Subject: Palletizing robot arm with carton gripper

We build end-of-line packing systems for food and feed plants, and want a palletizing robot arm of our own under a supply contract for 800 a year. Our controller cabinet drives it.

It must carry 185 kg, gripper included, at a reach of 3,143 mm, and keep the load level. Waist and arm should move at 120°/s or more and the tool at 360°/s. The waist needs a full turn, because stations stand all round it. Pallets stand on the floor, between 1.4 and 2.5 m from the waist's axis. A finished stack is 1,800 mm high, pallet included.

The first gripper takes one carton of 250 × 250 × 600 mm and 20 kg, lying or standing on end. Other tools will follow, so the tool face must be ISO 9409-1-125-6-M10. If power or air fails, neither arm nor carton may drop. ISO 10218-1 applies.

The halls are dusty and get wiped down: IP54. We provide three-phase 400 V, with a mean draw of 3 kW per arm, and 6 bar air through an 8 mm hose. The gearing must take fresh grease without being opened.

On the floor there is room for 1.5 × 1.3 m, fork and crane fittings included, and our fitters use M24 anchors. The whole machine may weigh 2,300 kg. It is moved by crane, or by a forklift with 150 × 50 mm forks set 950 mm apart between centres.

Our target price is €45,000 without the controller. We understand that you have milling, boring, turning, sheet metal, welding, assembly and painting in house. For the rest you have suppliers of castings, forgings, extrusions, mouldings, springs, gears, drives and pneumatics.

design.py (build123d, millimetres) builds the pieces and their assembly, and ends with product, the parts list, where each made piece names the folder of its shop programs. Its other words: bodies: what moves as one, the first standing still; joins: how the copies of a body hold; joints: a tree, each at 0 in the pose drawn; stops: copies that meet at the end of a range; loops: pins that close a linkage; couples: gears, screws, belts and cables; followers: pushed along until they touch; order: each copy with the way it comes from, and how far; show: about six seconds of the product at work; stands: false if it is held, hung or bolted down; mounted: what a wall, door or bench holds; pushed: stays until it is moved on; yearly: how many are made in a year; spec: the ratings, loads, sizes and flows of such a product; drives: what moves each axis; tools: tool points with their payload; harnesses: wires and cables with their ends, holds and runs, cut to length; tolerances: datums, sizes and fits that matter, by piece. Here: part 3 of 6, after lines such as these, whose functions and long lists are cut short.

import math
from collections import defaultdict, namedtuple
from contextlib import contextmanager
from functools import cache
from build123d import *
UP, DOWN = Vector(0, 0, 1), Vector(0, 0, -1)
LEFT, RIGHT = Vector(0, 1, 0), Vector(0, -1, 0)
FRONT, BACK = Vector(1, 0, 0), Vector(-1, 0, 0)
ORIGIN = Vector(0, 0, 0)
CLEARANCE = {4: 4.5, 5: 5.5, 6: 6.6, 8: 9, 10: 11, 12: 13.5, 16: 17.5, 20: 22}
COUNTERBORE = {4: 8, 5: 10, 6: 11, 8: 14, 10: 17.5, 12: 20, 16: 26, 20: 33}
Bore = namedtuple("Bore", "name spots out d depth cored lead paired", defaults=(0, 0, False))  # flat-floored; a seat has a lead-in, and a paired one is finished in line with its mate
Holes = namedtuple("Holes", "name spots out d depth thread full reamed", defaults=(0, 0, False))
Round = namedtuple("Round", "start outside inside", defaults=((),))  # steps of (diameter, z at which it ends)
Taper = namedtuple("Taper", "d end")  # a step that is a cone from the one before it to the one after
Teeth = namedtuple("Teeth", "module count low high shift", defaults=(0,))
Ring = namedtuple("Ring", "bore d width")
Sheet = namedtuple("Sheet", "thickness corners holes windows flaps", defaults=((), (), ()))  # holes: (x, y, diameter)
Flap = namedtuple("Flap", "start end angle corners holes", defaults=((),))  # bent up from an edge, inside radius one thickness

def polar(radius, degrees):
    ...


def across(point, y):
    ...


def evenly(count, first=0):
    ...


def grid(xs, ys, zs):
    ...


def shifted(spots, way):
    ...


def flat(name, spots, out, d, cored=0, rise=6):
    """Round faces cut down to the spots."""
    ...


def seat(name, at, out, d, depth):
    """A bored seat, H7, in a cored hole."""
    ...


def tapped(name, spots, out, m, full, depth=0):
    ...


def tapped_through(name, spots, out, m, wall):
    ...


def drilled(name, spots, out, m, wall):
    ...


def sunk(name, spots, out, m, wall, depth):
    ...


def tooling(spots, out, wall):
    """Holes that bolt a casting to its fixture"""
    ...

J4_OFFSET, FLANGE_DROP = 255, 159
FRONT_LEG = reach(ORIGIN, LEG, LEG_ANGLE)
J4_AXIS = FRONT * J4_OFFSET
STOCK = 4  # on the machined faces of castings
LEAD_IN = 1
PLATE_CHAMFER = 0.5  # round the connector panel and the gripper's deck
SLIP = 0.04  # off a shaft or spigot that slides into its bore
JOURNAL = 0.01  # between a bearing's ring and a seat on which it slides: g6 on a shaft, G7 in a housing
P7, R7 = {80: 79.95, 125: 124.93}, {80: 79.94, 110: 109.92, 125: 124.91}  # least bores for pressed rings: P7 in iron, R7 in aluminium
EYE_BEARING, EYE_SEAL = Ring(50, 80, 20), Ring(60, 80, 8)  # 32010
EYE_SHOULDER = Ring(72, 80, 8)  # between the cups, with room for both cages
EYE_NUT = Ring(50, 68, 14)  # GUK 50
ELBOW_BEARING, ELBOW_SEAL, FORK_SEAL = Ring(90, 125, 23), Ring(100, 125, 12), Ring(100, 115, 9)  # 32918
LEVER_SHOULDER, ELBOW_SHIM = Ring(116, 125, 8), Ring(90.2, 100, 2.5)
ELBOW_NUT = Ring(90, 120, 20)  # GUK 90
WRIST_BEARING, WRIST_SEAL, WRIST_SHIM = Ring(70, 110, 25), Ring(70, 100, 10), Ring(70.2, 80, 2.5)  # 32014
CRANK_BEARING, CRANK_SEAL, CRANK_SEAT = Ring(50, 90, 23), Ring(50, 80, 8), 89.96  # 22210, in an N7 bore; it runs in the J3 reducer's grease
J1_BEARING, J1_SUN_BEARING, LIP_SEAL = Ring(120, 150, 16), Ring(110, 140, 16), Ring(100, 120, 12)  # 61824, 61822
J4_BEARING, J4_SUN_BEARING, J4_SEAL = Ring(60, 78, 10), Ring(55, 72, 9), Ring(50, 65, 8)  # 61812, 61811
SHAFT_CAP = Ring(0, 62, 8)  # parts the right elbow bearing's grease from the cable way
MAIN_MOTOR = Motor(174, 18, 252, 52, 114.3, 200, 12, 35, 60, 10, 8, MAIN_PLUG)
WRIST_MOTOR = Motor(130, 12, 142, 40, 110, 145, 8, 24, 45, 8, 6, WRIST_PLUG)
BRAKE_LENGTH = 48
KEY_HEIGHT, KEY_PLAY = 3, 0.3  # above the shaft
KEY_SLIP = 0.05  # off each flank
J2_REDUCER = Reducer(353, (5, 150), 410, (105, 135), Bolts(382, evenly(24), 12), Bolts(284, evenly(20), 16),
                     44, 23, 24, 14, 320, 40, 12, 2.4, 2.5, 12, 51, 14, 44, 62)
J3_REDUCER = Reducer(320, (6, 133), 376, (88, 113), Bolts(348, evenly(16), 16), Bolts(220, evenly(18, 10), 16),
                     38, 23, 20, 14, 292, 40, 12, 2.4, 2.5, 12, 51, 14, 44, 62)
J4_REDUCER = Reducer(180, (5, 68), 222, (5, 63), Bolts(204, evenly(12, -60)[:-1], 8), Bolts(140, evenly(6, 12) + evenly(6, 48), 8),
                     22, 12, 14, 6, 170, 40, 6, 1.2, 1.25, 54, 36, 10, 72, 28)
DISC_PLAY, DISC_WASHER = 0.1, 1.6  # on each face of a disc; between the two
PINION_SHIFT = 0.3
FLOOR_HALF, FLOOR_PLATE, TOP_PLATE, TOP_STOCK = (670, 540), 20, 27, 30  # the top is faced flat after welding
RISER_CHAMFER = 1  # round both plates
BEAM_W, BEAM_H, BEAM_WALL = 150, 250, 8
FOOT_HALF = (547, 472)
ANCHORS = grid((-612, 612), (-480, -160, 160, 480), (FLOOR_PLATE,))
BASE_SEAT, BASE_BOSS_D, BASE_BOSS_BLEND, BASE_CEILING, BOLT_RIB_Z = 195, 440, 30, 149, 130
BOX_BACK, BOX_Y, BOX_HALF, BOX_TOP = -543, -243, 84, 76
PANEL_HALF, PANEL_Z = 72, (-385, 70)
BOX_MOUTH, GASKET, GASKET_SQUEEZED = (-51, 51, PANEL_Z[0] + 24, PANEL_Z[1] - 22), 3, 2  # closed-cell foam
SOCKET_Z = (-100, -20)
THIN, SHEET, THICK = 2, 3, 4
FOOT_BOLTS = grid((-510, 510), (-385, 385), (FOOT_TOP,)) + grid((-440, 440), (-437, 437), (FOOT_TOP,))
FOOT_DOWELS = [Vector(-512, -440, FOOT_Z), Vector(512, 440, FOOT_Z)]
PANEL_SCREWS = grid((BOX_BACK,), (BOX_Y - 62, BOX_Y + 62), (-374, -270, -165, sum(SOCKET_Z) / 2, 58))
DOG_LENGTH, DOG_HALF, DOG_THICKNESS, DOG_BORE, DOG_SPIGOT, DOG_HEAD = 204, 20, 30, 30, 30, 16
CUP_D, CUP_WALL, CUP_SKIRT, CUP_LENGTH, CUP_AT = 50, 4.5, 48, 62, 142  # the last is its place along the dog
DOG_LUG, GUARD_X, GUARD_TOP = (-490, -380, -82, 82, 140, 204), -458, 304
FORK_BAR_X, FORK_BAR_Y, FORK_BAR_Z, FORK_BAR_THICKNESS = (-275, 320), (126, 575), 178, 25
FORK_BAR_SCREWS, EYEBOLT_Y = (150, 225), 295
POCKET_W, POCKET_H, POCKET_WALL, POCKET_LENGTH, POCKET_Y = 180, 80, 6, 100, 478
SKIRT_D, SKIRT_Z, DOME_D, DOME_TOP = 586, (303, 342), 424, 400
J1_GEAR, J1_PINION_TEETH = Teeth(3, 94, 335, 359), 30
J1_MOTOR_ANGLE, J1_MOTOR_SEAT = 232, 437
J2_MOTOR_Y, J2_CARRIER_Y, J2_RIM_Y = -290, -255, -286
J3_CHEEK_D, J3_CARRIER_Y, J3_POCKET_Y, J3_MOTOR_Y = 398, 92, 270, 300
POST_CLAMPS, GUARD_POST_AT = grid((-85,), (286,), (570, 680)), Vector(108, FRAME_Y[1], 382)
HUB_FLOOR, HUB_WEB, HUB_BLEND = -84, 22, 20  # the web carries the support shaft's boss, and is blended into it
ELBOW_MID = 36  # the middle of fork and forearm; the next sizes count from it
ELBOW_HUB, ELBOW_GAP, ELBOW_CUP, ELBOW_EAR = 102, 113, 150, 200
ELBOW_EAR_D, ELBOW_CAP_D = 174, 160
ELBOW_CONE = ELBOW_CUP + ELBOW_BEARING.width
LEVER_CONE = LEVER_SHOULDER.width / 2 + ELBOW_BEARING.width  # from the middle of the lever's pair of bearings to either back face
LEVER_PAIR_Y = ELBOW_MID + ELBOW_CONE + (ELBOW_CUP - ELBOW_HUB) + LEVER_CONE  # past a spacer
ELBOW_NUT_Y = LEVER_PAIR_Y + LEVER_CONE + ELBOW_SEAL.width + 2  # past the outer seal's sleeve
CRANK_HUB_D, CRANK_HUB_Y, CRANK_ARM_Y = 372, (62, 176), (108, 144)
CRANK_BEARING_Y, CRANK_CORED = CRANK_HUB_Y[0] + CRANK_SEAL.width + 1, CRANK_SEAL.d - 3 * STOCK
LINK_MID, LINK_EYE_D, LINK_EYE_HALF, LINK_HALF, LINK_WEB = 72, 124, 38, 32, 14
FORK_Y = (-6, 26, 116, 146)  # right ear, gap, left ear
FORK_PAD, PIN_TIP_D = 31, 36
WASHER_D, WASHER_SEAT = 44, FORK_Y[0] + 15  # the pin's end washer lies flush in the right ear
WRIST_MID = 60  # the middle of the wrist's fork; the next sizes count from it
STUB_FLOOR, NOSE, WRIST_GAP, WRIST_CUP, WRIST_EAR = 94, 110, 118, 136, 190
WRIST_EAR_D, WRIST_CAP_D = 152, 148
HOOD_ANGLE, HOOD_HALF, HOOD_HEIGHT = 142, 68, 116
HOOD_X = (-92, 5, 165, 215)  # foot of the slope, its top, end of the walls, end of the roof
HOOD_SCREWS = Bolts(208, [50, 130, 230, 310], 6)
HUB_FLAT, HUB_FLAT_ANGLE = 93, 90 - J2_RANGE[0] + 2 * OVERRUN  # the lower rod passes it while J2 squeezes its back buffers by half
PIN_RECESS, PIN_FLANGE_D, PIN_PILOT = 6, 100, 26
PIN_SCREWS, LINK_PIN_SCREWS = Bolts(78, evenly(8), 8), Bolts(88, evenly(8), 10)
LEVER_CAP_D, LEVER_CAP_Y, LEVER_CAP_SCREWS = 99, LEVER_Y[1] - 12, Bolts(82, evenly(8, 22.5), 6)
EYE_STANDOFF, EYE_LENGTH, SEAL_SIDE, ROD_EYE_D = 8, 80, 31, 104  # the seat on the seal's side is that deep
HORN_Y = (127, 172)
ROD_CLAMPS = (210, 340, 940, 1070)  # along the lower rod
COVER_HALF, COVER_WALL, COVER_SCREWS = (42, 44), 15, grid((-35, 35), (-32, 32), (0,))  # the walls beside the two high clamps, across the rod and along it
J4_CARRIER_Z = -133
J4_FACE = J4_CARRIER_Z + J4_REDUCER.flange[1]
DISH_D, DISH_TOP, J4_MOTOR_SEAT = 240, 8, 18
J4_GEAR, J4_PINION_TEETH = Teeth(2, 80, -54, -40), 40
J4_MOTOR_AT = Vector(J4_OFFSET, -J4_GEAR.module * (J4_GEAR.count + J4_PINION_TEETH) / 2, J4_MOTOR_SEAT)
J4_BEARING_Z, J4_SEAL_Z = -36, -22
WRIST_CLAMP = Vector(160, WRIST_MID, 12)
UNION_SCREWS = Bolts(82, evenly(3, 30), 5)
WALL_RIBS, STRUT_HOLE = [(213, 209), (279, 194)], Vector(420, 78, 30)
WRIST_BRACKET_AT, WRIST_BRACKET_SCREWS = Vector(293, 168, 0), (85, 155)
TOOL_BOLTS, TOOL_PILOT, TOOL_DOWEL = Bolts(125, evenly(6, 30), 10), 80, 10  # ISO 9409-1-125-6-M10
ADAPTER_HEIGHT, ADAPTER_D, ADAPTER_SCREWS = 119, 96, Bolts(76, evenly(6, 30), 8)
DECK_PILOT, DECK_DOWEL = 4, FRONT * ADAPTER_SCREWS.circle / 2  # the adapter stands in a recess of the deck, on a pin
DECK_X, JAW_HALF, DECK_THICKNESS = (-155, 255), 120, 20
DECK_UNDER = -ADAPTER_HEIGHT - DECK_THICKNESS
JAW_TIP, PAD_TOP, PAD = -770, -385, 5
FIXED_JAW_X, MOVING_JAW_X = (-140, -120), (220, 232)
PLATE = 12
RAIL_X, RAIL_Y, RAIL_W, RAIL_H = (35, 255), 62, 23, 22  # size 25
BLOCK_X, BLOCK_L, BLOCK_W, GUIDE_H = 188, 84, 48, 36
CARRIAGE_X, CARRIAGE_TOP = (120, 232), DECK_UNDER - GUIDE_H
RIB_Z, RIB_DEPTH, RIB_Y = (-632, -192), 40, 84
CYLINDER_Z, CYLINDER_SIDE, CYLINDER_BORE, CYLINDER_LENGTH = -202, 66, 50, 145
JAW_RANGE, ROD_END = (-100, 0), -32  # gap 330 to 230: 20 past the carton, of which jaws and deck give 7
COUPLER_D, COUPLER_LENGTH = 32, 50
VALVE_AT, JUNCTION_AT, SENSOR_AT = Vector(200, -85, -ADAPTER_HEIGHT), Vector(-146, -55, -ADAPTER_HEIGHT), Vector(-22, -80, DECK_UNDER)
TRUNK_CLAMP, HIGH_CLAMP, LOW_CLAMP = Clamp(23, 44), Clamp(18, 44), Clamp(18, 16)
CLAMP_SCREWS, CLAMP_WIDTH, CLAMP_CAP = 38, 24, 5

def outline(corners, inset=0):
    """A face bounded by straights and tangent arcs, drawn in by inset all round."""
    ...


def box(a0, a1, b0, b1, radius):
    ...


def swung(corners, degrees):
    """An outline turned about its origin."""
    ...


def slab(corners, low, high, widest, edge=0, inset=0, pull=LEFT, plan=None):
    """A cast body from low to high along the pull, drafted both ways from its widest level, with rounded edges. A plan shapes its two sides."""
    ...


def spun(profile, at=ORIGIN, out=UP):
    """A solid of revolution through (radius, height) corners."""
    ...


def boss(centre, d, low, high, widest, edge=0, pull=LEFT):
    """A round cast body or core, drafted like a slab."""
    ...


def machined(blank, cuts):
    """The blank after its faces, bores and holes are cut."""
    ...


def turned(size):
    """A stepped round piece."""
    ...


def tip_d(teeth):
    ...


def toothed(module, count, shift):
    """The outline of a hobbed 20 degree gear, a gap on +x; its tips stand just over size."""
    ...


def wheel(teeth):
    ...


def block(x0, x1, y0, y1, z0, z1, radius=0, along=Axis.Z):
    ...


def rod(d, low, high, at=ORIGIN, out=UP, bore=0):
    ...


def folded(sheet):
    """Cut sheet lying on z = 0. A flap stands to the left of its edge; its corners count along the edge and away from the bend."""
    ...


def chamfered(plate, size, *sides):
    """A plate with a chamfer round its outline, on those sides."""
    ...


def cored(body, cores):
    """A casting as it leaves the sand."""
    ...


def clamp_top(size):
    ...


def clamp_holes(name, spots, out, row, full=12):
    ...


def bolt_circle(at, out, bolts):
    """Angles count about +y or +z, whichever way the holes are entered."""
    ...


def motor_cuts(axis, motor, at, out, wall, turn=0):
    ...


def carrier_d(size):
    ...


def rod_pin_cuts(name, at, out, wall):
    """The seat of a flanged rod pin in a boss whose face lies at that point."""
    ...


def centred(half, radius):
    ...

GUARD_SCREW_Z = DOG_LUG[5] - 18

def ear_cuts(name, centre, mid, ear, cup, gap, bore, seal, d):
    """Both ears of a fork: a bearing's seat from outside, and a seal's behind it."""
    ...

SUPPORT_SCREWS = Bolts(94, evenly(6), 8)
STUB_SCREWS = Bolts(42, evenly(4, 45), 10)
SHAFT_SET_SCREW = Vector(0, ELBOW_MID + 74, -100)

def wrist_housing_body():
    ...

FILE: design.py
@cache
def wrist_housing_cores():
    with BuildPart() as chamber:
        add(spun([(0, -105), (86, -105), (86, -34, 4), (52, -30, 3), (50, J4_BEARING_Z - 3), (29, J4_BEARING_Z - 3), (28, 45), (0, 45)], J4_AXIS))
        add(boss(J4_MOTOR_AT, 102, -59, 55, J4_MOTOR_SEAT, 4, UP))
    pockets = [slab(corners, -48, 60, 60, 6, pull=UP) for corners in
               ([(150, 98, 10), (205, 104, 10), (205, 192, 10), (132, 184, 10)], [(222, 114, 10), (272, 116, 10), (272, 178, 10), (222, 190, 10)])]
    reliefs = [slab(corners, -100, 12, -100, 6, pull=UP) for corners in ([(286, 124, 8), (354, 80, 8), (354, 162, 10), (286, 176, 10)], box(82, 122, 188, 214, 10))]
    reliefs += [boss(Vector(159, y), 24, -100, -16, -100, 6, UP) for y in (-82, 80)]
    return [chamber.part, rod(WRIST_SEAL.d - 2 * STOCK, -170, 290, ORIGIN, LEFT), rod(28, 100, 205, FRONT_LEG, LEFT), *pockets, *reliefs]


GREASE_WAY = Vector(*polar(1, 235), 0)
GREASE_BOSS = Vector(J4_MOTOR_AT.X, J4_MOTOR_AT.Y, -32) + GREASE_WAY * 74
WRIST_HOUSING_CUTS = [
    tooling([Vector(160, 150, -48), Vector(188, 120, -48), Vector(240, 140, -48), Vector(319, 124, 30), Vector(100, -82, 36), Vector(135, -82, 24)], UP, 108),
    tooling([Vector(100, -104, -20)], RIGHT, 46),
    tooling([Vector(100, 228, -20), WRIST_BRACKET_AT + UP * 50, WRIST_BRACKET_AT + UP * 120], LEFT, 80),
    flat("reducer seat", [J4_AXIS + UP * J4_FACE], DOWN, DISH_D + 4, 164),
    seat("reducer spigot", J4_AXIS + UP * J4_FACE, DOWN, J4_REDUCER.d, 6),
    flat("J4 bearing boss", [J4_AXIS + UP * J4_BEARING_Z], DOWN, 108, 50),
    Bore("J4 bearing seat", [J4_AXIS + UP * J4_BEARING_Z], DOWN, J4_BEARING.d + JOURNAL, J4_BEARING.width + 1, 52, LEAD_IN),
    flat("rotary union seat", [J4_AXIS + UP * DISH_TOP], UP, 102, 50),
    seat("J4 seal seat", J4_AXIS + UP * DISH_TOP, UP, J4_SEAL.d, DISH_TOP - J4_SEAL_Z),
    flat("J4 motor seat", [J4_MOTOR_AT], UP, 188, 92),
    *motor_cuts("J4", WRIST_MOTOR, J4_MOTOR_AT, UP, 10),
    *ear_cuts("wrist", ORIGIN, WRIST_MID, WRIST_EAR, WRIST_CUP, WRIST_GAP, R7[WRIST_BEARING.d], WRIST_SEAL, WRIST_EAR_D),
    *rod_pin_cuts("rod pin", across(FRONT_LEG, HORN_Y[1]), LEFT, HORN_Y[1] - HORN_Y[0]),
    tapped("reducer screws", bolt_circle(J4_AXIS + UP * J4_FACE, DOWN, J4_REDUCER.case_bolts), DOWN, 8, 22),
    tapped("union screws", bolt_circle(J4_AXIS + UP * DISH_TOP, UP, UNION_SCREWS), UP, 5, 12),
    clamp_holes("clamp screws", [WRIST_CLAMP], UP, LEFT, 15),
    tapped("bracket screws", [WRIST_BRACKET_AT + UP * z for z in WRIST_BRACKET_SCREWS], LEFT, 6, 14),
    Holes("strut hole", [STRUT_HOLE], FRONT, 24, 56),
    tapped_through("J4 grease inlet", [GREASE_BOSS], GREASE_WAY, 10, 26),
    tapped_through("J4 grease outlet", [J4_AXIS + Vector(*polar(74, -25), -10)], UP, 10, 24),
]


def make_wrist_housing():
    return machined(cored(wrist_housing_body(), wrist_housing_cores()), WRIST_HOUSING_CUTS)


# ---------------------------------------------------------------- bought: pinions and centre gears
# They run at up to 18 m/s and need ground flanks, so the reducers' maker supplies them, bored to suit.

def planet_level(size):
    return size.output + 2 * size.disc + size.holder + 4

def pinion_blank(motor, teeth):
    """From the gear's end to the hub; z = 0 is the motor's flange. A wide gear sinks the head of its end screw."""
    hub, floor, screw = 1.5 * motor.shaft, -motor.shaft_length, motor.end_screw
    hole = [(CLEARANCE[screw], floor), (motor.shaft, -12)]
    if tip_d(teeth) > hub:
        return Round(teeth.low, [(tip_d(teeth), teeth.high), (hub, -12)], [(COUNTERBORE[screw], teeth.low + screw + 2), *hole])
    return Round(teeth.low, [(tip_d(teeth), teeth.high), (24, floor - 7), (hub, -12)], hole)


def gear(size, teeth, key, key_z):
    """A turned blank with its teeth and the keyway in its last bore."""
    with BuildPart() as piece:
        add(turned(size))
        with BuildSketch(Plane.XY.offset(teeth.low)):
            Circle(tip_d(teeth) / 2 + 1)
            add(toothed(teeth.module, teeth.count, teeth.shift), mode=Mode.SUBTRACT)
        extrude(amount=teeth.high - teeth.low, mode=Mode.SUBTRACT)
        bore = size.inside[-1][0] / 2
        add(block(bore - key, bore + KEY_HEIGHT + KEY_PLAY, -key / 2, key / 2, *key_z), mode=Mode.SUBTRACT)
    return piece.part


def pinion_keyway(motor):
    return 6 - motor.shaft_length, -12


def keyway_relief(motor):
    """The cross hole in which the slotting tool runs out."""
    return [Holes("keyway relief", [Vector(0.75 * motor.shaft, 0, pinion_keyway(motor)[0] + 1)], FRONT, motor.key + 1, 0.25 * motor.shaft + 3)]


def pinion(motor, teeth):
    return machined(gear(pinion_blank(motor, teeth), teeth, motor.key, pinion_keyway(motor)), keyway_relief(motor))


J2_PLANETS = J2_MOTOR_Y - J2_CARRIER_Y - planet_level(J2_REDUCER)
J3_PLANETS = J3_CARRIER_Y + planet_level(J3_REDUCER) - J3_MOTOR_Y
J1_PINION = Teeth(J1_GEAR.module, J1_PINION_TEETH, J1_GEAR.low - 2 - J1_MOTOR_SEAT, J1_GEAR.high + 2 - J1_MOTOR_SEAT)
J2_PINION = Teeth(J2_REDUCER.module, J2_REDUCER.sun, J2_PLANETS - J2_REDUCER.gear - 4, J2_PLANETS + 2, PINION_SHIFT)
J3_PINION = Teeth(J3_REDUCER.module, J3_REDUCER.sun, J3_PLANETS - 4, J3_PLANETS + J3_REDUCER.gear, PINION_SHIFT)
J4_PINION = Teeth(J4_GEAR.module, J4_PINION_TEETH, J4_GEAR.low - 1 - J4_MOTOR_SEAT, J4_GEAR.high + 1 - J4_MOTOR_SEAT)
J1_GEAR_BLANK, J1_GEAR_KEY = Round(J1_GEAR.low, [(tip_d(J1_GEAR), J1_GEAR.high)], [(126, J1_GEAR.high)]), 16
J4_GEAR_BLANK, J4_GEAR_KEY = Round(J4_GEAR.low, [(tip_d(J4_GEAR), J4_GEAR.high)], [(63, J4_GEAR.high)]), 8


def make_j1_pinion():
    return pinion(MAIN_MOTOR, J1_PINION)


def make_j2_pinion():
    return pinion(MAIN_MOTOR, J2_PINION)


def make_j3_pinion():
    return pinion(MAIN_MOTOR, J3_PINION)


def make_j4_pinion():
    return pinion(WRIST_MOTOR, J4_PINION)


def make_j1_centre_gear():
    return gear(J1_GEAR_BLANK, J1_GEAR, J1_GEAR_KEY, (J1_GEAR.low, J1_GEAR.high))


def make_j4_centre_gear():
    return gear(J4_GEAR_BLANK, J4_GEAR, J4_GEAR_KEY, (J4_GEAR.low, J4_GEAR.high))


# ---------------------------------------------------------------- shafts, pins, tubes and caps

CLOSE = 0.02  # off a motor's shaft; on the seat of a thin bearing ring
PRESS = 0.06  # on a pressed spigot
GRIP = 0.04  # on a gear's seat
CAP_GRIP = 0.09  # on a cap, seal or thin tube that is knocked in

# Each tube ends in the 20 degree lead-in of DIN 3760, over which its seal is pushed once the housing is seated.
J1_TUBE = Round(BASE_CEILING, [(LIP_SEAL.bore + CAP_GRIP, BASE_SEAT), (106, BASE_SEAT + 8), (LIP_SEAL.bore, DOME_TOP - 8), Taper(94.5, DOME_TOP - 0.5), (94.5, DOME_TOP + 1)], [(88, DOME_TOP + 1)])

# The shoulder stands 4 back from the crank's seal, twice what the cheeks and reducers between them can stray. A 20 degree lead-in finds seal and bearing.
SUPPORT_JOURNAL_END = CRANK_BEARING_Y + CRANK_BEARING.width + 2
SUPPORT_SHAFT = Round(HUB_FLOOR - 14, [(118, HUB_FLOOR), (70 - SLIP, CRANK_HUB_Y[0] - 4), (CRANK_BEARING.bore - JOURNAL, SUPPORT_JOURNAL_END),
                                       Taper(46.4, SUPPORT_JOURNAL_END + 5), (46.4, SUPPORT_JOURNAL_END + 6)])
SUPPORT_SHAFT_CUTS = [drilled("screws", bolt_circle(UP * SUPPORT_SHAFT.start, DOWN, SUPPORT_SCREWS), DOWN, SUPPORT_SCREWS.m, 14)]

SPACER_LENGTH = ELBOW_CUP - ELBOW_HUB - ELBOW_SHIM.width
CONE_LAND, SLEEVE_BORE = 96, ELBOW_BEARING.bore + 0.1  # the land clears a cone's cage
ELBOW_SPACER = Round(0, [(FORK_SEAL.bore, SPACER_LENGTH - 6), (CONE_LAND, SPACER_LENGTH)], [(SLEEVE_BORE, SPACER_LENGTH)])
LEVER_SPACER = Round(0, [(CONE_LAND, LEVER_SHOULDER.width)], [(SLEEVE_BORE, LEVER_SHOULDER.width)])  # ground to the preload
SLEEVE_LENGTH = ELBOW_NUT_Y - LEVER_PAIR_Y - LEVER_CONE
LEVER_SLEEVE = Round(0, [(ELBOW_SEAL.bore, SLEEVE_LENGTH)], [(SLEEVE_BORE, SLEEVE_LENGTH)])
ELBOW_SHAFT_END = ELBOW_NUT_Y + ELBOW_NUT.width + 4
ELBOW_SHAFT = Round(ELBOW_MID - ELBOW_CONE - 10, [(102, ELBOW_MID - ELBOW_CONE), (ELBOW_BEARING.bore - JOURNAL, ELBOW_NUT_Y - 5), (86.5, ELBOW_NUT_Y), (ELBOW_NUT.bore, ELBOW_SHAFT_END)],
                    [(SHAFT_CAP.d, ELBOW_MID - ELBOW_CONE - 1), (60, ELBOW_SHAFT_END)])  # M90 x 2
ELBOW_WINDOW_ANGLE, DIMPLE = 62, 4  # the set screw's dog point lies in a dimple, and so turns the window toward the forearm's hump
ELBOW_WINDOW = Holes("cable window", [Vector(ELBOW_BEARING.bore / 2, 0, ELBOW_MID - 16)], FRONT, 50, 40)
DIMPLE_WAY = Vector(*polar(1, 90 + ELBOW_WINDOW_ANGLE))
ELBOW_SHAFT_CUTS = [ELBOW_WINDOW, Holes("dimple", [DIMPLE_WAY * ELBOW_BEARING.bore / 2 + UP * SHAFT_SET_SCREW.Y], DIMPLE_WAY, 9, DIMPLE)]
ELBOW_CAP = Round(-12, [(P7[ELBOW_BEARING.d] + CAP_GRIP, 0), (ELBOW_CAP_D, 5)], [(ELBOW_BEARING.d - 10, 0), (0, 5)])

WRIST_CONE = WRIST_CUP + WRIST_BEARING.width
STUB_END = WRIST_CONE + WRIST_SHIM.width + 10
WRIST_STUB = Round(STUB_FLOOR, [(WRIST_BEARING.bore - JOURNAL, WRIST_CONE + WRIST_SHIM.width), (84, STUB_END)])
WRIST_STUB_SINK = 11
WRIST_STUB_CUTS = sunk("screws", bolt_circle(UP * STUB_END, UP, STUB_SCREWS), UP, STUB_SCREWS.m, STUB_END - STUB_FLOOR, WRIST_STUB_SINK)
WRIST_CAP = Round(-12, [(R7[WRIST_BEARING.d] + CAP_GRIP, 0), (WRIST_CAP_D, 5)], [(WRIST_BEARING.d - 10, 0), (0, 5)])

EYE_CONE = EYE_SHOULDER.width / 2 + EYE_BEARING.width  # from the middle of an eye's pair of bearings to either back face
EYE_SPACER = Round(0, [(56, EYE_SHOULDER.width)], [(EYE_BEARING.bore + 0.1, EYE_SHOULDER.width)])  # ground to the preload
# The link pin's end screw clamps the cones, the spacer and the far ear between the pin's collar and its washer, so that the bearings' thrust
# can't spread the fork. The gap that is then left under the flange is measured, and the shim is ground to that.
LINK_FLANGE = Ring(EYE_SEAL.bore + 2, 110, 11)
LINK_SHIM = Sheet(2.5, LINK_FLANGE.d, [(0, 0, LINK_FLANGE.bore)] + [(*polar(LINK_PIN_SCREWS.circle / 2, a), CLEARANCE[LINK_PIN_SCREWS.m]) for a in LINK_PIN_SCREWS.angles])
LINK_PIN_END = FORK_Y[3] + LINK_SHIM.thickness + LINK_FLANGE.width
LINK_PIN = Round(WASHER_SEAT + 1, [(PIN_TIP_D - JOURNAL, LINK_MID - EYE_CONE + 2), (EYE_BEARING.bore - JOURNAL, LINK_MID + EYE_CONE),
                                 (EYE_SEAL.bore - JOURNAL, LINK_PIN_END - LINK_FLANGE.width), (LINK_FLANGE.d, LINK_PIN_END)])
LINK_END_SCREW = tapped("end screw", [UP * LINK_PIN.start], DOWN, 10, 27)
LINK_PIN_CUTS = [drilled("screws", bolt_circle(UP * LINK_PIN_END, UP, LINK_PIN_SCREWS), UP, LINK_PIN_SCREWS.m, LINK_FLANGE.width), LINK_END_SCREW]
WASHER_FLOOR = FORK_Y[0] + LINK_END_SCREW.thread  # the screw's head lies flush
LINK_WASHER = Round(FORK_Y[0], [(WASHER_D, WASHER_SEAT)], [(COUNTERBORE[LINK_END_SCREW.thread], WASHER_FLOOR), (CLEARANCE[LINK_END_SCREW.thread], WASHER_SEAT)])
LINK_SPACER = Round(FORK_PAD, [(EYE_SEAL.bore, LINK_MID - EYE_CONE)], [(PIN_TIP_D + 0.1, LINK_MID - EYE_CONE)])

ROD_PAIR = EYE_STANDOFF + SEAL_SIDE + EYE_SHOULDER.width / 2  # from the boss to the middle of the bearings
ROD_PIN = Round(-PIN_PILOT, [(PIN_TIP_D - JOURNAL, -PIN_RECESS), (PIN_FLANGE_D, PIN_RECESS), (EYE_SEAL.bore, ROD_PAIR - EYE_CONE), (EYE_BEARING.bore - JOURNAL, ROD_PAIR + EYE_CONE - 4),
                             (47.5, ROD_PAIR + EYE_CONE), (EYE_NUT.bore, ROD_PAIR + EYE_CONE + EYE_NUT.width + 3)])  # M50 x 1.5
ROD_PIN_SINK = 7.5
ROD_PIN_CUTS = sunk("screws", bolt_circle(UP * PIN_RECESS, UP, PIN_SCREWS), UP, PIN_SCREWS.m, 2 * PIN_RECESS, ROD_PIN_SINK)

FLANGE_THICKNESS = J4_CARRIER_Z + FLANGE_DROP
TOOL_FLANGE = Round(0, [(160, FLANGE_THICKNESS), (J4_REDUCER.bore - SLIP, FLANGE_THICKNESS + 5)], [(TOOL_PILOT, 8), (J4_SEAL.bore - 2, FLANGE_THICKNESS + 5)])
TOOL_FLANGE_SINK = 9
J4_OUTLET = Vector(-30, 0, 16)  # where the two drillings of the grease outlet meet
TOOL_FLANGE_CUTS = [*sunk("carrier screws", bolt_circle(ORIGIN, DOWN, J4_REDUCER.carrier_bolts), DOWN, 8, FLANGE_THICKNESS, TOOL_FLANGE_SINK),
                    tapped("tool screws", bolt_circle(ORIGIN, DOWN, TOOL_BOLTS), DOWN, TOOL_BOLTS.m, 16),
                    Holes("tool dowel", [FRONT * TOOL_BOLTS.circle / 2], DOWN, TOOL_DOWEL, 12, reamed=True),
                    Holes("grease way", [Vector(J4_OUTLET.X, 0, FLANGE_THICKNESS + 5)], UP, 6, FLANGE_THICKNESS + 5 - J4_OUTLET.Z),
                    tapped("J4 grease outlet", [Vector(-80, 0, J4_OUTLET.Z)], BACK, 10, 14, 80 + J4_OUTLET.X)]
J4_TUBE = Round(10, [(J4_SEAL.bore - 2 + PRESS, FLANGE_THICKNESS + 5), (J4_SEAL.bore, FLANGE_DROP - 11), Taper(46.4, FLANGE_DROP - 6), (46.4, FLANGE_DROP)], [(42, FLANGE_DROP)])
J4_TUBE_CUTS = [Bore("drive notch", [Vector(23, 0, FLANGE_DROP)], UP, 10, 5)]  # within the nose, where the lip does not touch

DOG_PIN = Round(-DOG_SPIGOT, [(DOG_BORE - 0.08, DOG_THICKNESS + 1.2), (48, DOG_THICKNESS + DOG_HEAD)], [(CLEARANCE[16], DOG_THICKNESS + DOG_HEAD)])
DOG_SIDE = [(-33, 33, 30), (16, 33, 20), (50, DOG_HALF, 30), (DOG_LENGTH - 14, DOG_HALF, 5), (DOG_LENGTH, 6, 5)]
STOP_DOG = Sheet(DOG_THICKNESS, [(x, -y, r) for x, y, r in DOG_SIDE] + DOG_SIDE[::-1])
STOP_DOG_CUTS = [Holes("pivot", [UP * DOG_THICKNESS], UP, DOG_BORE, DOG_THICKNESS + 2, reamed=True)]
CRUSH_CUP = Round(0, [(CUP_D, CUP_LENGTH - 2), (30, CUP_LENGTH)], [(CUP_D - 2 * CUP_WALL, CUP_SKIRT), (0, CUP_LENGTH)])  # its nose keeps the load near the axis
CRUSH_CUP_CUTS = [tapped_through("anvil screw", [UP * CUP_LENGTH], UP, 8, CUP_LENGTH - CUP_SKIRT)]


def make_j1_cable_tube():
    return turned(J1_TUBE)


def make_support_shaft():
    return machined(turned(SUPPORT_SHAFT), SUPPORT_SHAFT_CUTS)


def make_elbow_shaft():
    return machined(turned(ELBOW_SHAFT), ELBOW_SHAFT_CUTS)


def make_elbow_spacer():
    return turned(ELBOW_SPACER)


def make_lever_spacer():
    return turned(LEVER_SPACER)


def make_lever_sleeve():
    return turned(LEVER_SLEEVE)


def make_eye_spacer():
    return turned(EYE_SPACER)


def make_link_shim():
    return folded(LINK_SHIM)


def make_elbow_cap():
    return turned(ELBOW_CAP)


def make_wrist_stub():
    return machined(turned(WRIST_STUB), WRIST_STUB_CUTS)


def make_wrist_cap():
    return turned(WRIST_CAP)


def make_link_pin():
    return machined(turned(LINK_PIN), LINK_PIN_CUTS)


def make_link_washer():
    return turned(LINK_WASHER)


def make_link_spacer():
    return turned(LINK_SPACER)


def make_rod_pin():
    return machined(turned(ROD_PIN), ROD_PIN_CUTS)


def make_tool_flange():
    return machined(turned(TOOL_FLANGE), TOOL_FLANGE_CUTS)


def make_j4_cable_tube():
    return machined(turned(J4_TUBE), J4_TUBE_CUTS)


def make_dog_pin():
    return turned(DOG_PIN)


def make_crush_cup():
    return machined(turned(CRUSH_CUP), CRUSH_CUP_CUTS)


def make_stop_dog():
    return machined(folded(STOP_DOG), STOP_DOG_CUTS)


# ---------------------------------------------------------------- panels, covers and brackets

# The panel's x runs along the pedestal's y and its y upward
SOCKETS, SOCKET_SCREWS = [(0, z) for z in SOCKET_Z], [(x, y) for x in (-51.5, 51.5) for y in (-16, 16)]  # size 16B, their levers 23 apart
AIR_INLET, BATTERY_AT, BATTERY_SCREWS = (26, 32), (0, -256), (-92, 92)
EARTH_STUD, EARTH_WASHER = Vector(-26, -146), Ring(6.4, 11, 0.7)
PANEL_GASKET = Sheet(GASKET, box(-PANEL_HALF, PANEL_HALF, *PANEL_Z, 6), [(p.Y - BOX_Y, p.Z, CLEARANCE[6]) for p in PANEL_SCREWS], [box(*BOX_MOUTH, 8)])
CONNECTOR_PANEL = Sheet(THICK, PANEL_GASKET.corners, PANEL_GASKET.holes + [(*AIR_INLET, 16.5), (*BATTERY_AT, 22)],
                        [box(x - 43, x + 43, y - 18, y + 18, 3) for x, y in SOCKETS])
CONNECTOR_PANEL_CUTS = [tapped_through("socket screws", [Vector(x + u, y + v) for x, y in SOCKETS for u, v in SOCKET_SCREWS], DOWN, 4, THICK),
                        tapped_through("battery box screws", [Vector(0, BATTERY_AT[1] + y) for y in BATTERY_SCREWS], DOWN, 4, THICK),
                        tapped_through("earth stud", [EARTH_STUD], DOWN, 6, THICK)]
GUARD_HALF, GUARD_LEG = DOG_LUG[3] - SHEET, GUARD_TOP - 2 * SHEET - GUARD_SCREW_Z
STOP_GUARD = Sheet(SHEET, box(-20, 20, -GUARD_HALF, GUARD_HALF, 0), (), (),
                   [Flap((-20 * side, GUARD_HALF * side), (20 * side, GUARD_HALF * side), 90, [(0, 0), (40, 0), (40, GUARD_LEG + 12, 5), (0, GUARD_LEG + 12, 5)],
                         [(x, GUARD_LEG, CLEARANCE[6]) for x in (10, 30)]) for side in (-1, 1)])
FORK_BAR = Sheet(FORK_BAR_THICKNESS, box(-POCKET_LENGTH / 2, POCKET_LENGTH / 2, *FORK_BAR_Y, 6))
FORK_BAR_CUTS = [drilled("screws", grid((0,), FORK_BAR_SCREWS, (FORK_BAR_THICKNESS,)), UP, 16, FORK_BAR_THICKNESS),
                 tapped_through("eyebolt", [Vector(0, EYEBOLT_Y, FORK_BAR_THICKNESS)], UP, 20, FORK_BAR_THICKNESS)]

CLAMP_PAIR = (-CLAMP_SCREWS / 2, CLAMP_SCREWS / 2)
DECK_GUARD = Sheet(SHEET, box(-50, 56, -22, 62, 12), [(x, 0, CLEARANCE[6]) for x in CLAMP_PAIR])
CLAMP_COVER = Sheet(THIN, centred(COVER_HALF, 5), [(p.X, p.Y, CLEARANCE[5]) for p in COVER_SCREWS])
LEVER_CAP = Sheet(THICK, LEVER_CAP_D, [(*polar(LEVER_CAP_SCREWS.circle / 2, a), CLEARANCE[LEVER_CAP_SCREWS.m]) for a in LEVER_CAP_SCREWS.angles])
POST_GUARD = Sheet(THICK, [(-122, 704, 6), (-122, 420, 20), (-75, 365, 20), (130, 365, 10), (130, 495, 10), (-25, 495, 20), (-45, 560, 20), (-45, 704, 6)],
                   [(p.X + x, p.Z, CLEARANCE[6]) for p in POST_CLAMPS for x in CLAMP_PAIR] + [(GUARD_POST_AT.X, GUARD_POST_AT.Z, CLEARANCE[6])])
GUARD_POST_LENGTH = POST_CLAMPS[0].Y + clamp_top(HIGH_CLAMP) - GUARD_POST_AT.Y
GUARD_POST = Round(0, [(16, GUARD_POST_LENGTH)], [(CLEARANCE[6], GUARD_POST_LENGTH)])
STRIP_X, STRIP_HALF = (ROD_CLAMPS[1] + 24, ROD_CLAMPS[2] - 24), 26
STRIP_SIDE = [(0, 0), (STRIP_X[1] - STRIP_X[0], 0), (STRIP_X[1] - STRIP_X[0], 20, 4), (0, 20, 4)]
ROD_COVER = Sheet(THIN, box(ROD_CLAMPS[1] - 12, ROD_CLAMPS[2] + 12, -STRIP_HALF, STRIP_HALF, 4), [(x, y, CLEARANCE[6]) for x in ROD_CLAMPS[1:3] for y in CLAMP_PAIR], (),
                  [Flap((STRIP_X[0], STRIP_HALF), (STRIP_X[1], STRIP_HALF), 90, STRIP_SIDE), Flap((STRIP_X[1], -STRIP_HALF), (STRIP_X[0], -STRIP_HALF), 90, STRIP_SIDE)])

HOOD_PLATE_SIDE = [(-118, 118, 116), (70, 118, 60), (HOOD_X[2] + 8, 78, 10), (HOOD_X[2] + 8, 20, 10), (63, 20, 10), (63, 63, 32), (-63, 63, 60)]  # slotted, to go over the laid harness
HOOD_PLATE_FLAT = [(x, x * math.tan(math.radians(HOOD_ANGLE - HUB_FLAT_ANGLE)) - HUB_FLAT, r) for x, r in ((HOOD_PLATE_SIDE[0][0], 80), (HOOD_PLATE_SIDE[2][0], 10))]  # along the hub's flat
HOOD_PLATE = Sheet(SHEET, HOOD_PLATE_FLAT + [(x, -y, r) for x, y, r in HOOD_PLATE_SIDE[3:]] + HOOD_PLATE_SIDE[::-1],
                   [(*polar(HOOD_SCREWS.circle / 2, a), CLEARANCE[6]) for a in HOOD_SCREWS.angles])
ROOF_HALF, WALL_LENGTH, WALL_HEIGHT, WALL_TOE = HOOD_HALF - 2 * THIN, HOOD_X[2] - HOOD_X[1] - 4, HOOD_HEIGHT - SHEET - 2 * THIN, HOOD_X[1] + 4 - HOOD_X[0]
HOOD_WALL = [(0, 0), (WALL_LENGTH, 0), (WALL_LENGTH, WALL_HEIGHT), (-WALL_TOE, WALL_HEIGHT), (-WALL_TOE, WALL_HEIGHT - 4), (-12, 4), (0, 4)]
HOOD_CLAMP_X = HOOD_X[3] - 20
CABLE_HOOD = Sheet(THIN, [(HOOD_X[1], -ROOF_HALF), (HOOD_X[2], -ROOF_HALF), (HOOD_X[3], -30, 6), (HOOD_X[3], 30, 6), (HOOD_X[2], ROOF_HALF), (HOOD_X[1], ROOF_HALF)],
                   [(HOOD_CLAMP_X, y, CLEARANCE[6]) for y in CLAMP_PAIR], (),
                   [Flap((HOOD_X[1], -ROOF_HALF), (HOOD_X[1], ROOF_HALF), 50, box(0, 2 * ROOF_HALF, 0, 140, 0)),
                    Flap((HOOD_X[1] + 4, ROOF_HALF), (HOOD_X[2], ROOF_HALF), 90, HOOD_WALL),
                    Flap((HOOD_X[2], -ROOF_HALF), (HOOD_X[1] + 4, -ROOF_HALF), 90, [(WALL_LENGTH - x, y) for x, y in HOOD_WALL])])
WRIST_BRACKET = Sheet(SHEET, [(-12, 70, 4), (46, 70), (46, 185), (-12, 185, 4)], [(0, z, CLEARANCE[6]) for z in WRIST_BRACKET_SCREWS], (),
                      [Flap((46, 185), (46, 70), 90, [(0, 0), (115, 0), (115, 50, 6), (0, 50, 6)], [(30, 36, 8), (85, 36, 8)])])


def make_connector_panel():
    return machined(chamfered(folded(CONNECTOR_PANEL), PLATE_CHAMFER, DOWN), CONNECTOR_PANEL_CUTS)


def make_panel_gasket():
    return folded(PANEL_GASKET)


def make_stop_guard():
    return folded(STOP_GUARD)


def make_fork_bar():
    return machined(folded(FORK_BAR), FORK_BAR_CUTS)


def make_deck_guard():
    return folded(DECK_GUARD)


def make_lever_cap():
    return folded(LEVER_CAP)


def make_clamp_cover():
    return folded(CLAMP_COVER)


def make_post_guard():
    return folded(POST_GUARD)


def make_guard_post():
    return turned(GUARD_POST)


def make_rod_cover():
    return folded(ROD_COVER)


def make_hood_plate():
    return folded(HOOD_PLATE)


def make_cable_hood():
    return folded(CABLE_HOOD)


def make_wrist_bracket():
    return folded(WRIST_BRACKET)


# ---------------------------------------------------------------- riser

RISER_OPENING = centred([half - BEAM_W - 5 for half in FOOT_HALF], 40)
RISER_FLOOR = Sheet(FLOOR_PLATE, centred(FLOOR_HALF, 20), [(p.X, p.Y, 26) for p in ANCHORS], [RISER_OPENING])
RISER_FLOOR_CUTS = [tooling(grid((-400, 400), (BEAM_W / 2 - FOOT_HALF[1], FOOT_HALF[1] - BEAM_W / 2), (FLOOR_PLATE,)), UP, FLOOR_PLATE)]  # under the beams
RISER_TOP = Sheet(TOP_STOCK, centred(FOOT_HALF, 20), (), [RISER_OPENING])
RISER_TOOLING = grid((-300, 300), (-330, 330), (TOP_STOCK,))
RISER_TOP_CUTS = [tooling(RISER_TOOLING, UP, TOP_STOCK), Holes("tooling heads", RISER_TOOLING, UP, 14, 10),
                  flat("mounting face", [UP * TOP_PLATE], UP, 1460, rise=TOP_STOCK - TOP_PLATE),
                  tapped_through("foot bolts", [Vector(p.X, p.Y, TOP_PLATE) for p in FOOT_BOLTS], UP, 20, TOP_PLATE),
                  Holes("foot dowels", [Vector(p.X, p.Y, TOP_PLATE) for p in FOOT_DOWELS], UP, 16, TOP_PLATE + 2, reamed=True)]
BEAM_CUTS = [Holes("vent", [LEFT * BEAM_W / 2], LEFT, 8, BEAM_WALL + 2)]  # for the hot air of welding


def box_tube(width, height, wall, length):
    with BuildPart() as tube:
        with BuildSketch(Plane.YZ):
            RectangleRounded(width, height, 1.5 * wall)
            RectangleRounded(width - 2 * wall, height - 2 * wall, 0.5 * wall, mode=Mode.SUBTRACT)
        extrude(amount=length / 2, both=True)
    return tube.part


def riser_beam(half):
    """One side of the mitred frame; +y looks inward."""
    with BuildPart() as beam:
        add(box_tube(BEAM_W, BEAM_H, BEAM_WALL, 2 * half + 2))
        for side in (-1, 1):
            split(bisect_by=Plane(FRONT * side * (half - BEAM_W / 2), z_dir=(-side, -1, 0)))
    return machined(beam.part, BEAM_CUTS)


def make_fork_pocket():
    return box_tube(POCKET_W, POCKET_H, POCKET_WALL, POCKET_LENGTH)


def make_riser_floor_plate():
    return machined(chamfered(folded(RISER_FLOOR), RISER_CHAMFER, UP), RISER_FLOOR_CUTS)


def make_riser_top_plate():
    return chamfered(machined(folded(RISER_TOP), RISER_TOP_CUTS), RISER_CHAMFER, UP, DOWN)


def make_riser_side_beam():
    return riser_beam(FOOT_HALF[0])


def make_riser_cross_beam():
    return riser_beam(FOOT_HALF[1])


# ---------------------------------------------------------------- gripper

ADAPTER = Round(-ADAPTER_HEIGHT - DECK_PILOT, [(ADAPTER_D - SLIP, -18), (160, 0), (TOOL_PILOT - SLIP, 6)], [(56, 6)])
ADAPTER_WINDOW = Vector(0, 48, -72)
ADAPTER_CUTS = [drilled("flange screws", bolt_circle(ORIGIN, UP, TOOL_BOLTS), UP, TOOL_BOLTS.m, 18),
                Holes("dowel", [FRONT * TOOL_BOLTS.circle / 2], UP, TOOL_DOWEL, 12, reamed=True),
                tapped("deck screws", bolt_circle(UP * ADAPTER.start, DOWN, ADAPTER_SCREWS), DOWN, ADAPTER_SCREWS.m, 23),
                Holes("deck dowel", [DECK_DOWEL + UP * ADAPTER.start], DOWN, TOOL_DOWEL, 12, reamed=True),
                Holes("hose window", [ADAPTER_WINDOW], LEFT, 36, 36)]

# The jaws' x runs across the gripper and their y upward; z = 0 is the face toward the cylinder.
GUSSET_Y = JAW_HALF - PLATE / 2
FIXED_JAW_MID, FIXED_JAW_THICKNESS = sum(FIXED_JAW_X) / 2, FIXED_JAW_X[1] - FIXED_JAW_X[0]
FIXED_JAW_SCREWS, MOVING_JAW_SCREWS, RIB_SCREWS = (-90, -30, 30, 90), (-100, -20, 20, 100), (-230, -350, -470, -590)
RAIL_SCREWS = [RAIL_X[0] + 20 + 60 * k for k in range(4)]
BLOCK_SCREWS = grid((-17.5, 17.5), (-17.5, 17.5), (0,))
CYLINDER_SCREWS = grid((-23.25, 23.25), (-23.25, 23.25), (0,))  # ISO 21287, bore 50
FIXED_GUSSET_SCREWS, MOVING_GUSSET_SCREWS = ((26,), (32,)), ((28, 44), (18, 50))  # from the corner: along the top, down the side
MOVING_JAW_TOP = CARRIAGE_TOP - PLATE

GRIPPER_DECK = Sheet(DECK_THICKNESS, box(*DECK_X, -JAW_HALF - 4, JAW_HALF + 4, 6))
GRIPPER_DECK_CUTS = [Bore("adapter seat", [UP * DECK_THICKNESS], UP, ADAPTER_D, DECK_PILOT, 0, 0.5),
                     Holes("adapter dowel", [DECK_DOWEL + UP * (DECK_THICKNESS - DECK_PILOT)], UP, TOOL_DOWEL, 11, reamed=True),
                     *sunk("jaw screws", grid((FIXED_JAW_MID,), FIXED_JAW_SCREWS, (DECK_THICKNESS,)), UP, 8, DECK_THICKNESS, 9),
                     drilled("gusset screws", grid([FIXED_JAW_X[1] + x for x in FIXED_GUSSET_SCREWS[0]], (-GUSSET_Y, GUSSET_Y), (0,)), DOWN, 6, DECK_THICKNESS),
                     drilled("adapter screws", bolt_circle(ORIGIN, DOWN, ADAPTER_SCREWS), DOWN, ADAPTER_SCREWS.m, DECK_THICKNESS),
                     tapped_through("rail screws", grid(RAIL_SCREWS, (-RAIL_Y, RAIL_Y), (0,)), DOWN, 6, DECK_THICKNESS),
                     tapped("sensor bracket screws", grid((SENSOR_AT.X - 12, SENSOR_AT.X + 12), (SENSOR_AT.Y,), (0,)), DOWN, 6, 12),
                     tapped("valve screws", grid((VALVE_AT.X - 22, VALVE_AT.X + 22), (VALVE_AT.Y,), (DECK_THICKNESS,)), UP, 4, 12),
                     tapped("junction box screws", grid((JUNCTION_AT.X,), (JUNCTION_AT.Y - 57, JUNCTION_AT.Y + 57), (DECK_THICKNESS,)), UP, 4, 12)]
FIXED_JAW = Sheet(FIXED_JAW_THICKNESS, [(-JAW_HALF, JAW_TIP, 10), (JAW_HALF, JAW_TIP, 10), (JAW_HALF, DECK_UNDER), (-JAW_HALF, DECK_UNDER)])
FIXED_JAW_CUTS = [Bore("rod hole", [Vector(0, CYLINDER_Z, FIXED_JAW_THICKNESS)], UP, COUPLER_D + 4, FIXED_JAW_THICKNESS + 1),
                  tapped("deck screws", grid(FIXED_JAW_SCREWS, (DECK_UNDER,), (FIXED_JAW_THICKNESS / 2,)), LEFT, 8, 22),
                  drilled("cylinder screws", shifted(CYLINDER_SCREWS, Vector(0, CYLINDER_Z, FIXED_JAW_THICKNESS)), UP, 8, FIXED_JAW_THICKNESS),
                  drilled("gusset screws", grid((-GUSSET_Y, GUSSET_Y), [DECK_UNDER - z for z in FIXED_GUSSET_SCREWS[1]], (FIXED_JAW_THICKNESS,)), UP, 6, FIXED_JAW_THICKNESS)]

MOVING_JAW = Sheet(PLATE, [(-JAW_HALF, JAW_TIP, 10), (JAW_HALF, JAW_TIP, 10), (JAW_HALF, MOVING_JAW_TOP), (-JAW_HALF, MOVING_JAW_TOP)])
MOVING_JAW_CUTS = [tapped("carriage screws", grid(MOVING_JAW_SCREWS, (MOVING_JAW_TOP,), (PLATE / 2,)), LEFT, 6, 16),
                   tapped_through("rib screws", grid((-RIB_Y, RIB_Y), RIB_SCREWS, (PLATE,)), UP, 6, PLATE),
                   drilled("push rod screw", [Vector(0, CYLINDER_Z, PLATE)], UP, 10, PLATE),
                   drilled("gusset screws", grid((-GUSSET_Y, GUSSET_Y), [MOVING_JAW_TOP - z for z in MOVING_GUSSET_SCREWS[1]], (PLATE,)), UP, 6, PLATE)]
JAW_CARRIAGE = Sheet(PLATE, box(*CARRIAGE_X, -JAW_HALF, JAW_HALF, 3))
JAW_CARRIAGE_CUTS = [drilled("screws", grid((sum(MOVING_JAW_X) / 2,), MOVING_JAW_SCREWS, (PLATE,)) + grid([MOVING_JAW_X[0] - x for x in MOVING_GUSSET_SCREWS[0]], (-GUSSET_Y, GUSSET_Y), (PLATE,))
                             + [p + Vector(BLOCK_X, y, PLATE) for p in BLOCK_SCREWS for y in (-RAIL_Y, RAIL_Y)], UP, 6, PLATE)]
JAW_RIB = Sheet(PLATE, [(0, RIB_Z[0]), (RIB_DEPTH, RIB_Z[0], 25), (RIB_DEPTH, RIB_Z[1], 25), (0, RIB_Z[1])])
JAW_RIB_CUTS = [drilled("screws", grid((RIB_DEPTH,), RIB_SCREWS, (PLATE / 2,)), FRONT, 6, RIB_DEPTH)]
FIXED_GUSSET = Sheet(PLATE, [(0, 0), (0, -150), (4, -150), (46, -12), (46, 0)])
MOVING_GUSSET = Sheet(PLATE, [(0, 0), (0, -85), (4, -85), (56, -12), (56, 0)])
FIXED_GUSSET_CUTS, MOVING_GUSSET_CUTS = ([tapped("top screws", grid(top, (0,), (PLATE / 2,)), LEFT, 6, 16), tapped("side screws", grid((0,), [-z for z in side], (PLATE / 2,)), BACK, 6, 16)]
                                         for top, side in (FIXED_GUSSET_SCREWS, MOVING_GUSSET_SCREWS))
JAW_PAD = Sheet(PAD, box(4 - JAW_HALF, JAW_HALF - 4, JAW_TIP + 2, PAD_TOP, 8))
PUSH_END = -ROD_END - COUPLER_LENGTH
PUSH_ROD = Round(-MOVING_JAW_X[0], [(20, PUSH_END), (7.7, PUSH_END + 4), (10, PUSH_END + 15)])  # M10 into the floating joint
PUSH_ROD_CUTS = [tapped("jaw screw", [UP * PUSH_ROD.start], DOWN, 10, 22), Holes("tommy hole", [Vector(10, 0, PUSH_END - 20)], FRONT, 6, 22)]
SENSOR_BRACKET = Sheet(THICK, [(-25, -12, 4), (25, -12, 4), (25, 18), (-25, 18)], [(x, 0, CLEARANCE[6]) for x in (-12, 12)], (),
                       [Flap((-25, 18), (25, 18), 90, [(0, 0), (50, 0), (50, 25, 10), (38, 92, 10), (12, 92, 10), (0, 25, 10)], [(25, z, CLEARANCE[4]) for z in (55, 80)])])


def make_gripper_adapter():
    return machined(turned(ADAPTER), ADAPTER_CUTS)


def make_gripper_deck():
    return machined(chamfered(folded(GRIPPER_DECK), PLATE_CHAMFER, UP, DOWN), GRIPPER_DECK_CUTS)


def make_fixed_jaw():
    return machined(folded(FIXED_JAW), FIXED_JAW_CUTS)


def make_moving_jaw():
    return machined(folded(MOVING_JAW), MOVING_JAW_CUTS)


def make_jaw_carriage():
    return machined(folded(JAW_CARRIAGE), JAW_CARRIAGE_CUTS)


def make_jaw_rib():
    return machined(folded(JAW_RIB), JAW_RIB_CUTS)


def make_fixed_gusset():
    return machined(folded(FIXED_GUSSET), FIXED_GUSSET_CUTS)


def make_moving_gusset():
    return machined(folded(MOVING_GUSSET), MOVING_GUSSET_CUTS)


def make_jaw_pad():
    return folded(JAW_PAD)


def make_push_rod():
    return machined(turned(PUSH_ROD), PUSH_ROD_CUTS)


def make_sensor_bracket():
    return folded(SENSOR_BRACKET)


# ---------------------------------------------------------------- bought: cycloidal reducers

def crank_circle(size):
    return size.module * (size.sun + size.planet)


def disc_level(size, k):
    return size.output + DISC_PLAY + k * (size.disc + DISC_WASHER + 2 * DISC_PLAY)


def sun_bearing_level(size, bearing):
    return planet_level(size) - 5 - bearing.width


def case_threads(size):
    return Holes("case bolts", bolt_circle(UP * size.flange[1], UP, size.case_bolts), UP, size.case_bolts.m - 1, size.flange[1] - size.flange[0] + 2, size.case_bolts.m, size.flange[1] - size.flange[0] + 1)


def carrier_threads(size):
    return tapped("carrier bolts", bolt_circle(ORIGIN, DOWN, size.carrier_bolts), DOWN, size.carrier_bolts.m, 1.5 * size.carrier_bolts.m + 4, 1.5 * size.carrier_bolts.m + 6)


def case_groove(size):
    return Ring(size.d + 3.2, size.d + 8.6, 1.6)


def carrier_groove(size):
    bore = {J2_REDUCER.d: 240, J4_REDUCER.d: 89}.get(size.d, 172)
    return Ring(bore, bore + 8, 2.4)


def reducer_case(size, cuts):
    """The ring with its half-sunk pins."""
    inner, level = size.pin_circle / 2, planet_level(size) - 1
    mouth = crank_circle(size) / 2 + size.module * (size.planet / 2 + 1) + 0.8
    with BuildPart() as case:
        add(spun([(inner, size.case[0]), (size.d / 2, size.case[0]), (size.d / 2 - SLIP / 2, size.flange[1]), (size.d / 2 - SLIP / 2, size.case[1] - 1), (size.d / 2 - 1, size.case[1]),
                  (mouth, size.case[1]), (mouth, level), (inner, level)]))
        add(rod(size.flange_d, *size.flange, bore=size.d - 4))
        with BuildSketch(Plane.XY.offset(size.output)):
            with PolarLocations(inner, size.pins):
                Circle(size.pin_d / 2)
        extrude(amount=2 * size.disc + 2)
        with Locations(UP * (size.flange[1] - case_groove(size).width)):
            add(ring(case_groove(size)), mode=Mode.SUBTRACT)
    return machined(case.part, cuts)


def reducer_carrier(size, sun_bearing=None):
    """Both halves, and the three posts that join them through the discs. A hollow one has a shoulder for its sun's bearing, a solid one a recess for the grease."""
    neck, top = size.pin_circle / 2 - size.bearing, size.output + 2 * size.disc + 2
    shoulder, mouth, rim = size.output - size.bearing, max(size.bore, 60) / 2, (carrier_d(size) - SLIP) / 2
    with BuildPart() as carrier:
        add(spun([(mouth, 0), (rim, 0), (rim, shoulder), (neck, shoulder), (neck, size.output), (mouth, size.output)]))
        with BuildSketch(Plane.XY.offset(size.output)):
            with PolarLocations(crank_circle(size) / 2, 3, 60):
                Circle(size.eccentric / 2 - size.throw - 1)
        extrude(amount=top - size.output)
        add(rod(2 * neck, top, top + size.holder, bore=size.bore))
        if sun_bearing:
            add(rod(size.bore + 2, top, sun_bearing_level(size, sun_bearing), bore=size.bore - 4))
        else:
            add(rod(164, 0, 6), mode=Mode.SUBTRACT)
        with BuildSketch(Plane.XY.offset(shoulder)):
            with PolarLocations(crank_circle(size) / 2, 3):
                Circle(size.eccentric / 4)
        extrude(amount=top + size.holder, mode=Mode.SUBTRACT)
        add(ring(carrier_groove(size)), mode=Mode.SUBTRACT)
    return machined(carrier.part, [carrier_threads(size)])


def reducer_bearing(size):
    """An angular-contact main bearing."""
    return ring(Ring(size.pin_circle - 2 * size.bearing + 0.1, size.pin_circle, size.bearing))


def reducer_disc(size):
    """One lobe fewer than the ring has pins."""
    radius, lobes, points = size.pin_circle / 2, size.pins - 1, []
    for t in evenly(8 * lobes):
        path = Vector(*polar(radius, t)) - Vector(*polar(size.throw, size.pins * t))
        normal = Vector(*polar(radius, t)) - Vector(*polar(size.throw * size.pins, size.pins * t))
        points.append(path - normal.normalized() * (size.pin_d / 2 + 0.2))
    with BuildPart() as disc:
        with BuildSketch():
            with BuildLine():
                Spline(points, periodic=True)
            make_face()
            Circle(size.bore / 2 + size.throw + 1, mode=Mode.SUBTRACT)
            with PolarLocations(crank_circle(size) / 2, 6):
                Circle(size.eccentric / 2, mode=Mode.SUBTRACT)
        extrude(amount=size.disc)
    return disc.part


def reducer_planet(size):
    """A planet gear on its shaft with two opposed eccentrics and the washer that parts the discs."""
    level = planet_level(size)
    with BuildPart() as planet:
        add(rod(size.eccentric / 2 - 0.1, size.output - size.bearing + 0.2, level + 1))
        for k, side in enumerate((1, -1)):
            add(rod(size.eccentric - 0.1, disc_level(size, k), disc_level(size, k) + size.disc, FRONT * side * size.throw))
        washer = disc_level(size, 1) - DISC_PLAY
        add(rod(size.eccentric + 3 * size.throw, washer - DISC_WASHER, washer))
        add(wheel(Teeth(size.module, size.planet, level, level + size.gear, -PINION_SHIFT * (size.sun < 17))))
    return planet.part


def reducer_sun(size, face, centre_gear, key, bearing, foot_bearing, seal):
    """The hollow input gear; z counts as for the centre gear that it carries."""
    level, (seat_d, top) = face + planet_level(size), centre_gear.inside[0]
    shoulder, inner = bearing[0], seal.bore / 2 + 0.5
    foot, journal = face + sun_bearing_level(size, foot_bearing), foot_bearing.bore / 2
    neck = size.module * (size.sun - 3) / 2
    with BuildPart() as sun:
        add(wheel(Teeth(size.module, size.sun, level - 1, level + size.gear + 1)))
        add(spun([(0, foot), (journal, foot), (journal, level - 5), (journal + 2, level - 5), (neck, level - 2), (neck, centre_gear.start - 3), (seat_d / 2 + 4, centre_gear.start - 3),
                  (seat_d / 2 + 4, centre_gear.start), ((seat_d + GRIP) / 2, centre_gear.start), ((seat_d + GRIP) / 2, shoulder), ((bearing[1].bore + CLOSE) / 2, shoulder),
                  ((bearing[1].bore + CLOSE) / 2, shoulder + bearing[1].width - 1), (0, shoulder + bearing[1].width - 1)]))
        add(block(0, seat_d / 2 + KEY_HEIGHT, KEY_SLIP - key / 2, key / 2 - KEY_SLIP, centre_gear.start, top))
        Cylinder(inner, 1000, mode=Mode.SUBTRACT)
    return sun.part


J4_CASE_SINK = 16
J2_CASE_CUTS = [drilled("case bolts", bolt_circle(UP * J2_REDUCER.flange[0], DOWN, J2_REDUCER.case_bolts), DOWN, 12, 30)]
J4_CASE_CUTS = sunk("case bolts", bolt_circle(UP * J4_REDUCER.flange[0], DOWN, J4_REDUCER.case_bolts), DOWN, 8, 58, J4_CASE_SINK)


# ---------------------------------------------------------------- bought: servo motors; z = 0 is the flange's face, the sockets face +x

def square_with_cut_corners(half, cut, radius):
    return [p for a in evenly(4) for p in swung([(half, cut - half, radius), (half, half - cut, radius)], a)]


def octagon(flats, low, high, edge=0, taper=0):
    with BuildPart() as body:
        with BuildSketch(Plane.XY.offset(low)):
            RegularPolygon(flats / 2, 8, major_radius=False, rotation=22.5)
        extrude(amount=high - low, taper=taper)
        if edge:
            chamfer(body.edges().group_by(Axis.Z)[-1], edge)
    return body.part


def power_socket(motor):
    return Vector(motor.square / 2 + 6, 0, motor.body - 9 - motor.plug.d / 2)


def encoder_socket(motor):
    return Vector(0.4 * motor.square, 26, motor.body + motor.cap - 12)


def o_ring_groove(motor):
    return Ring(motor.pilot + 3, motor.pilot + 11, 2.4)


def motor_stator(motor):
    half, shaft, brake = motor.square / 2, motor.shaft / 2 + 0.05, motor.body - BRAKE_LENGTH
    groove, side = o_ring_groove(motor), motor.plug.d / 2 + 2
    with BuildPart() as stator:
        extrude(outline(square_with_cut_corners(half, 9, 4)), amount=motor.flange)
        add(rod(motor.pilot - SLIP, -6, 0))
        add(octagon(motor.square - 4, motor.flange, motor.body))
        for z in (motor.flange + 22, brake - 14):  # where the end shields meet the stack
            add(rod(2 * motor.square, z, z + 1.5) - octagon(motor.square - 6, z, z + 1.5), mode=Mode.SUBTRACT)
        add(block(half - 10, half + 6, -side, side, motor.body - 7 - 2 * side, motor.body - 7, 4, Axis.X))
        add(rod(motor.plug.thread, 0, 14, power_socket(motor), FRONT))
        add(spun([(0, -7), (shaft, -7), (shaft, 24), (0.85 * half, 24), (0.85 * half, 42), (0.62 * half, 42), (0.62 * half, brake - 24), (0.85 * half, brake - 24), (0.85 * half, brake - 6),
                  (shaft, brake - 6), (shaft, brake + 6), (0.8 * half, brake + 6), (0.8 * half, motor.body - 8), (shaft, motor.body - 8), (shaft, motor.body), (0, motor.body)]), mode=Mode.SUBTRACT)
        add(rod(groove.d, 0, groove.width, bore=groove.bore), mode=Mode.SUBTRACT)
        with PolarLocations(motor.bolts / 2, 4, 45):
            Cylinder(CLEARANCE[motor.m] / 2, 2 * motor.flange, mode=Mode.SUBTRACT)
    return stator.part


def motor_winding(motor):
    half, end = motor.square / 2, motor.body - BRAKE_LENGTH - 8
    return spun([(0.55 * half, 26), (0.82 * half, 26, 5), (0.82 * half, 42), (0.62 * half, 42), (0.62 * half, end - 16), (0.82 * half, end - 16), (0.82 * half, end, 5), (0.55 * half, end)])


def shaft_thread(motor):
    return tapped("end screw", [DOWN * motor.shaft_length], DOWN, motor.end_screw, 22)
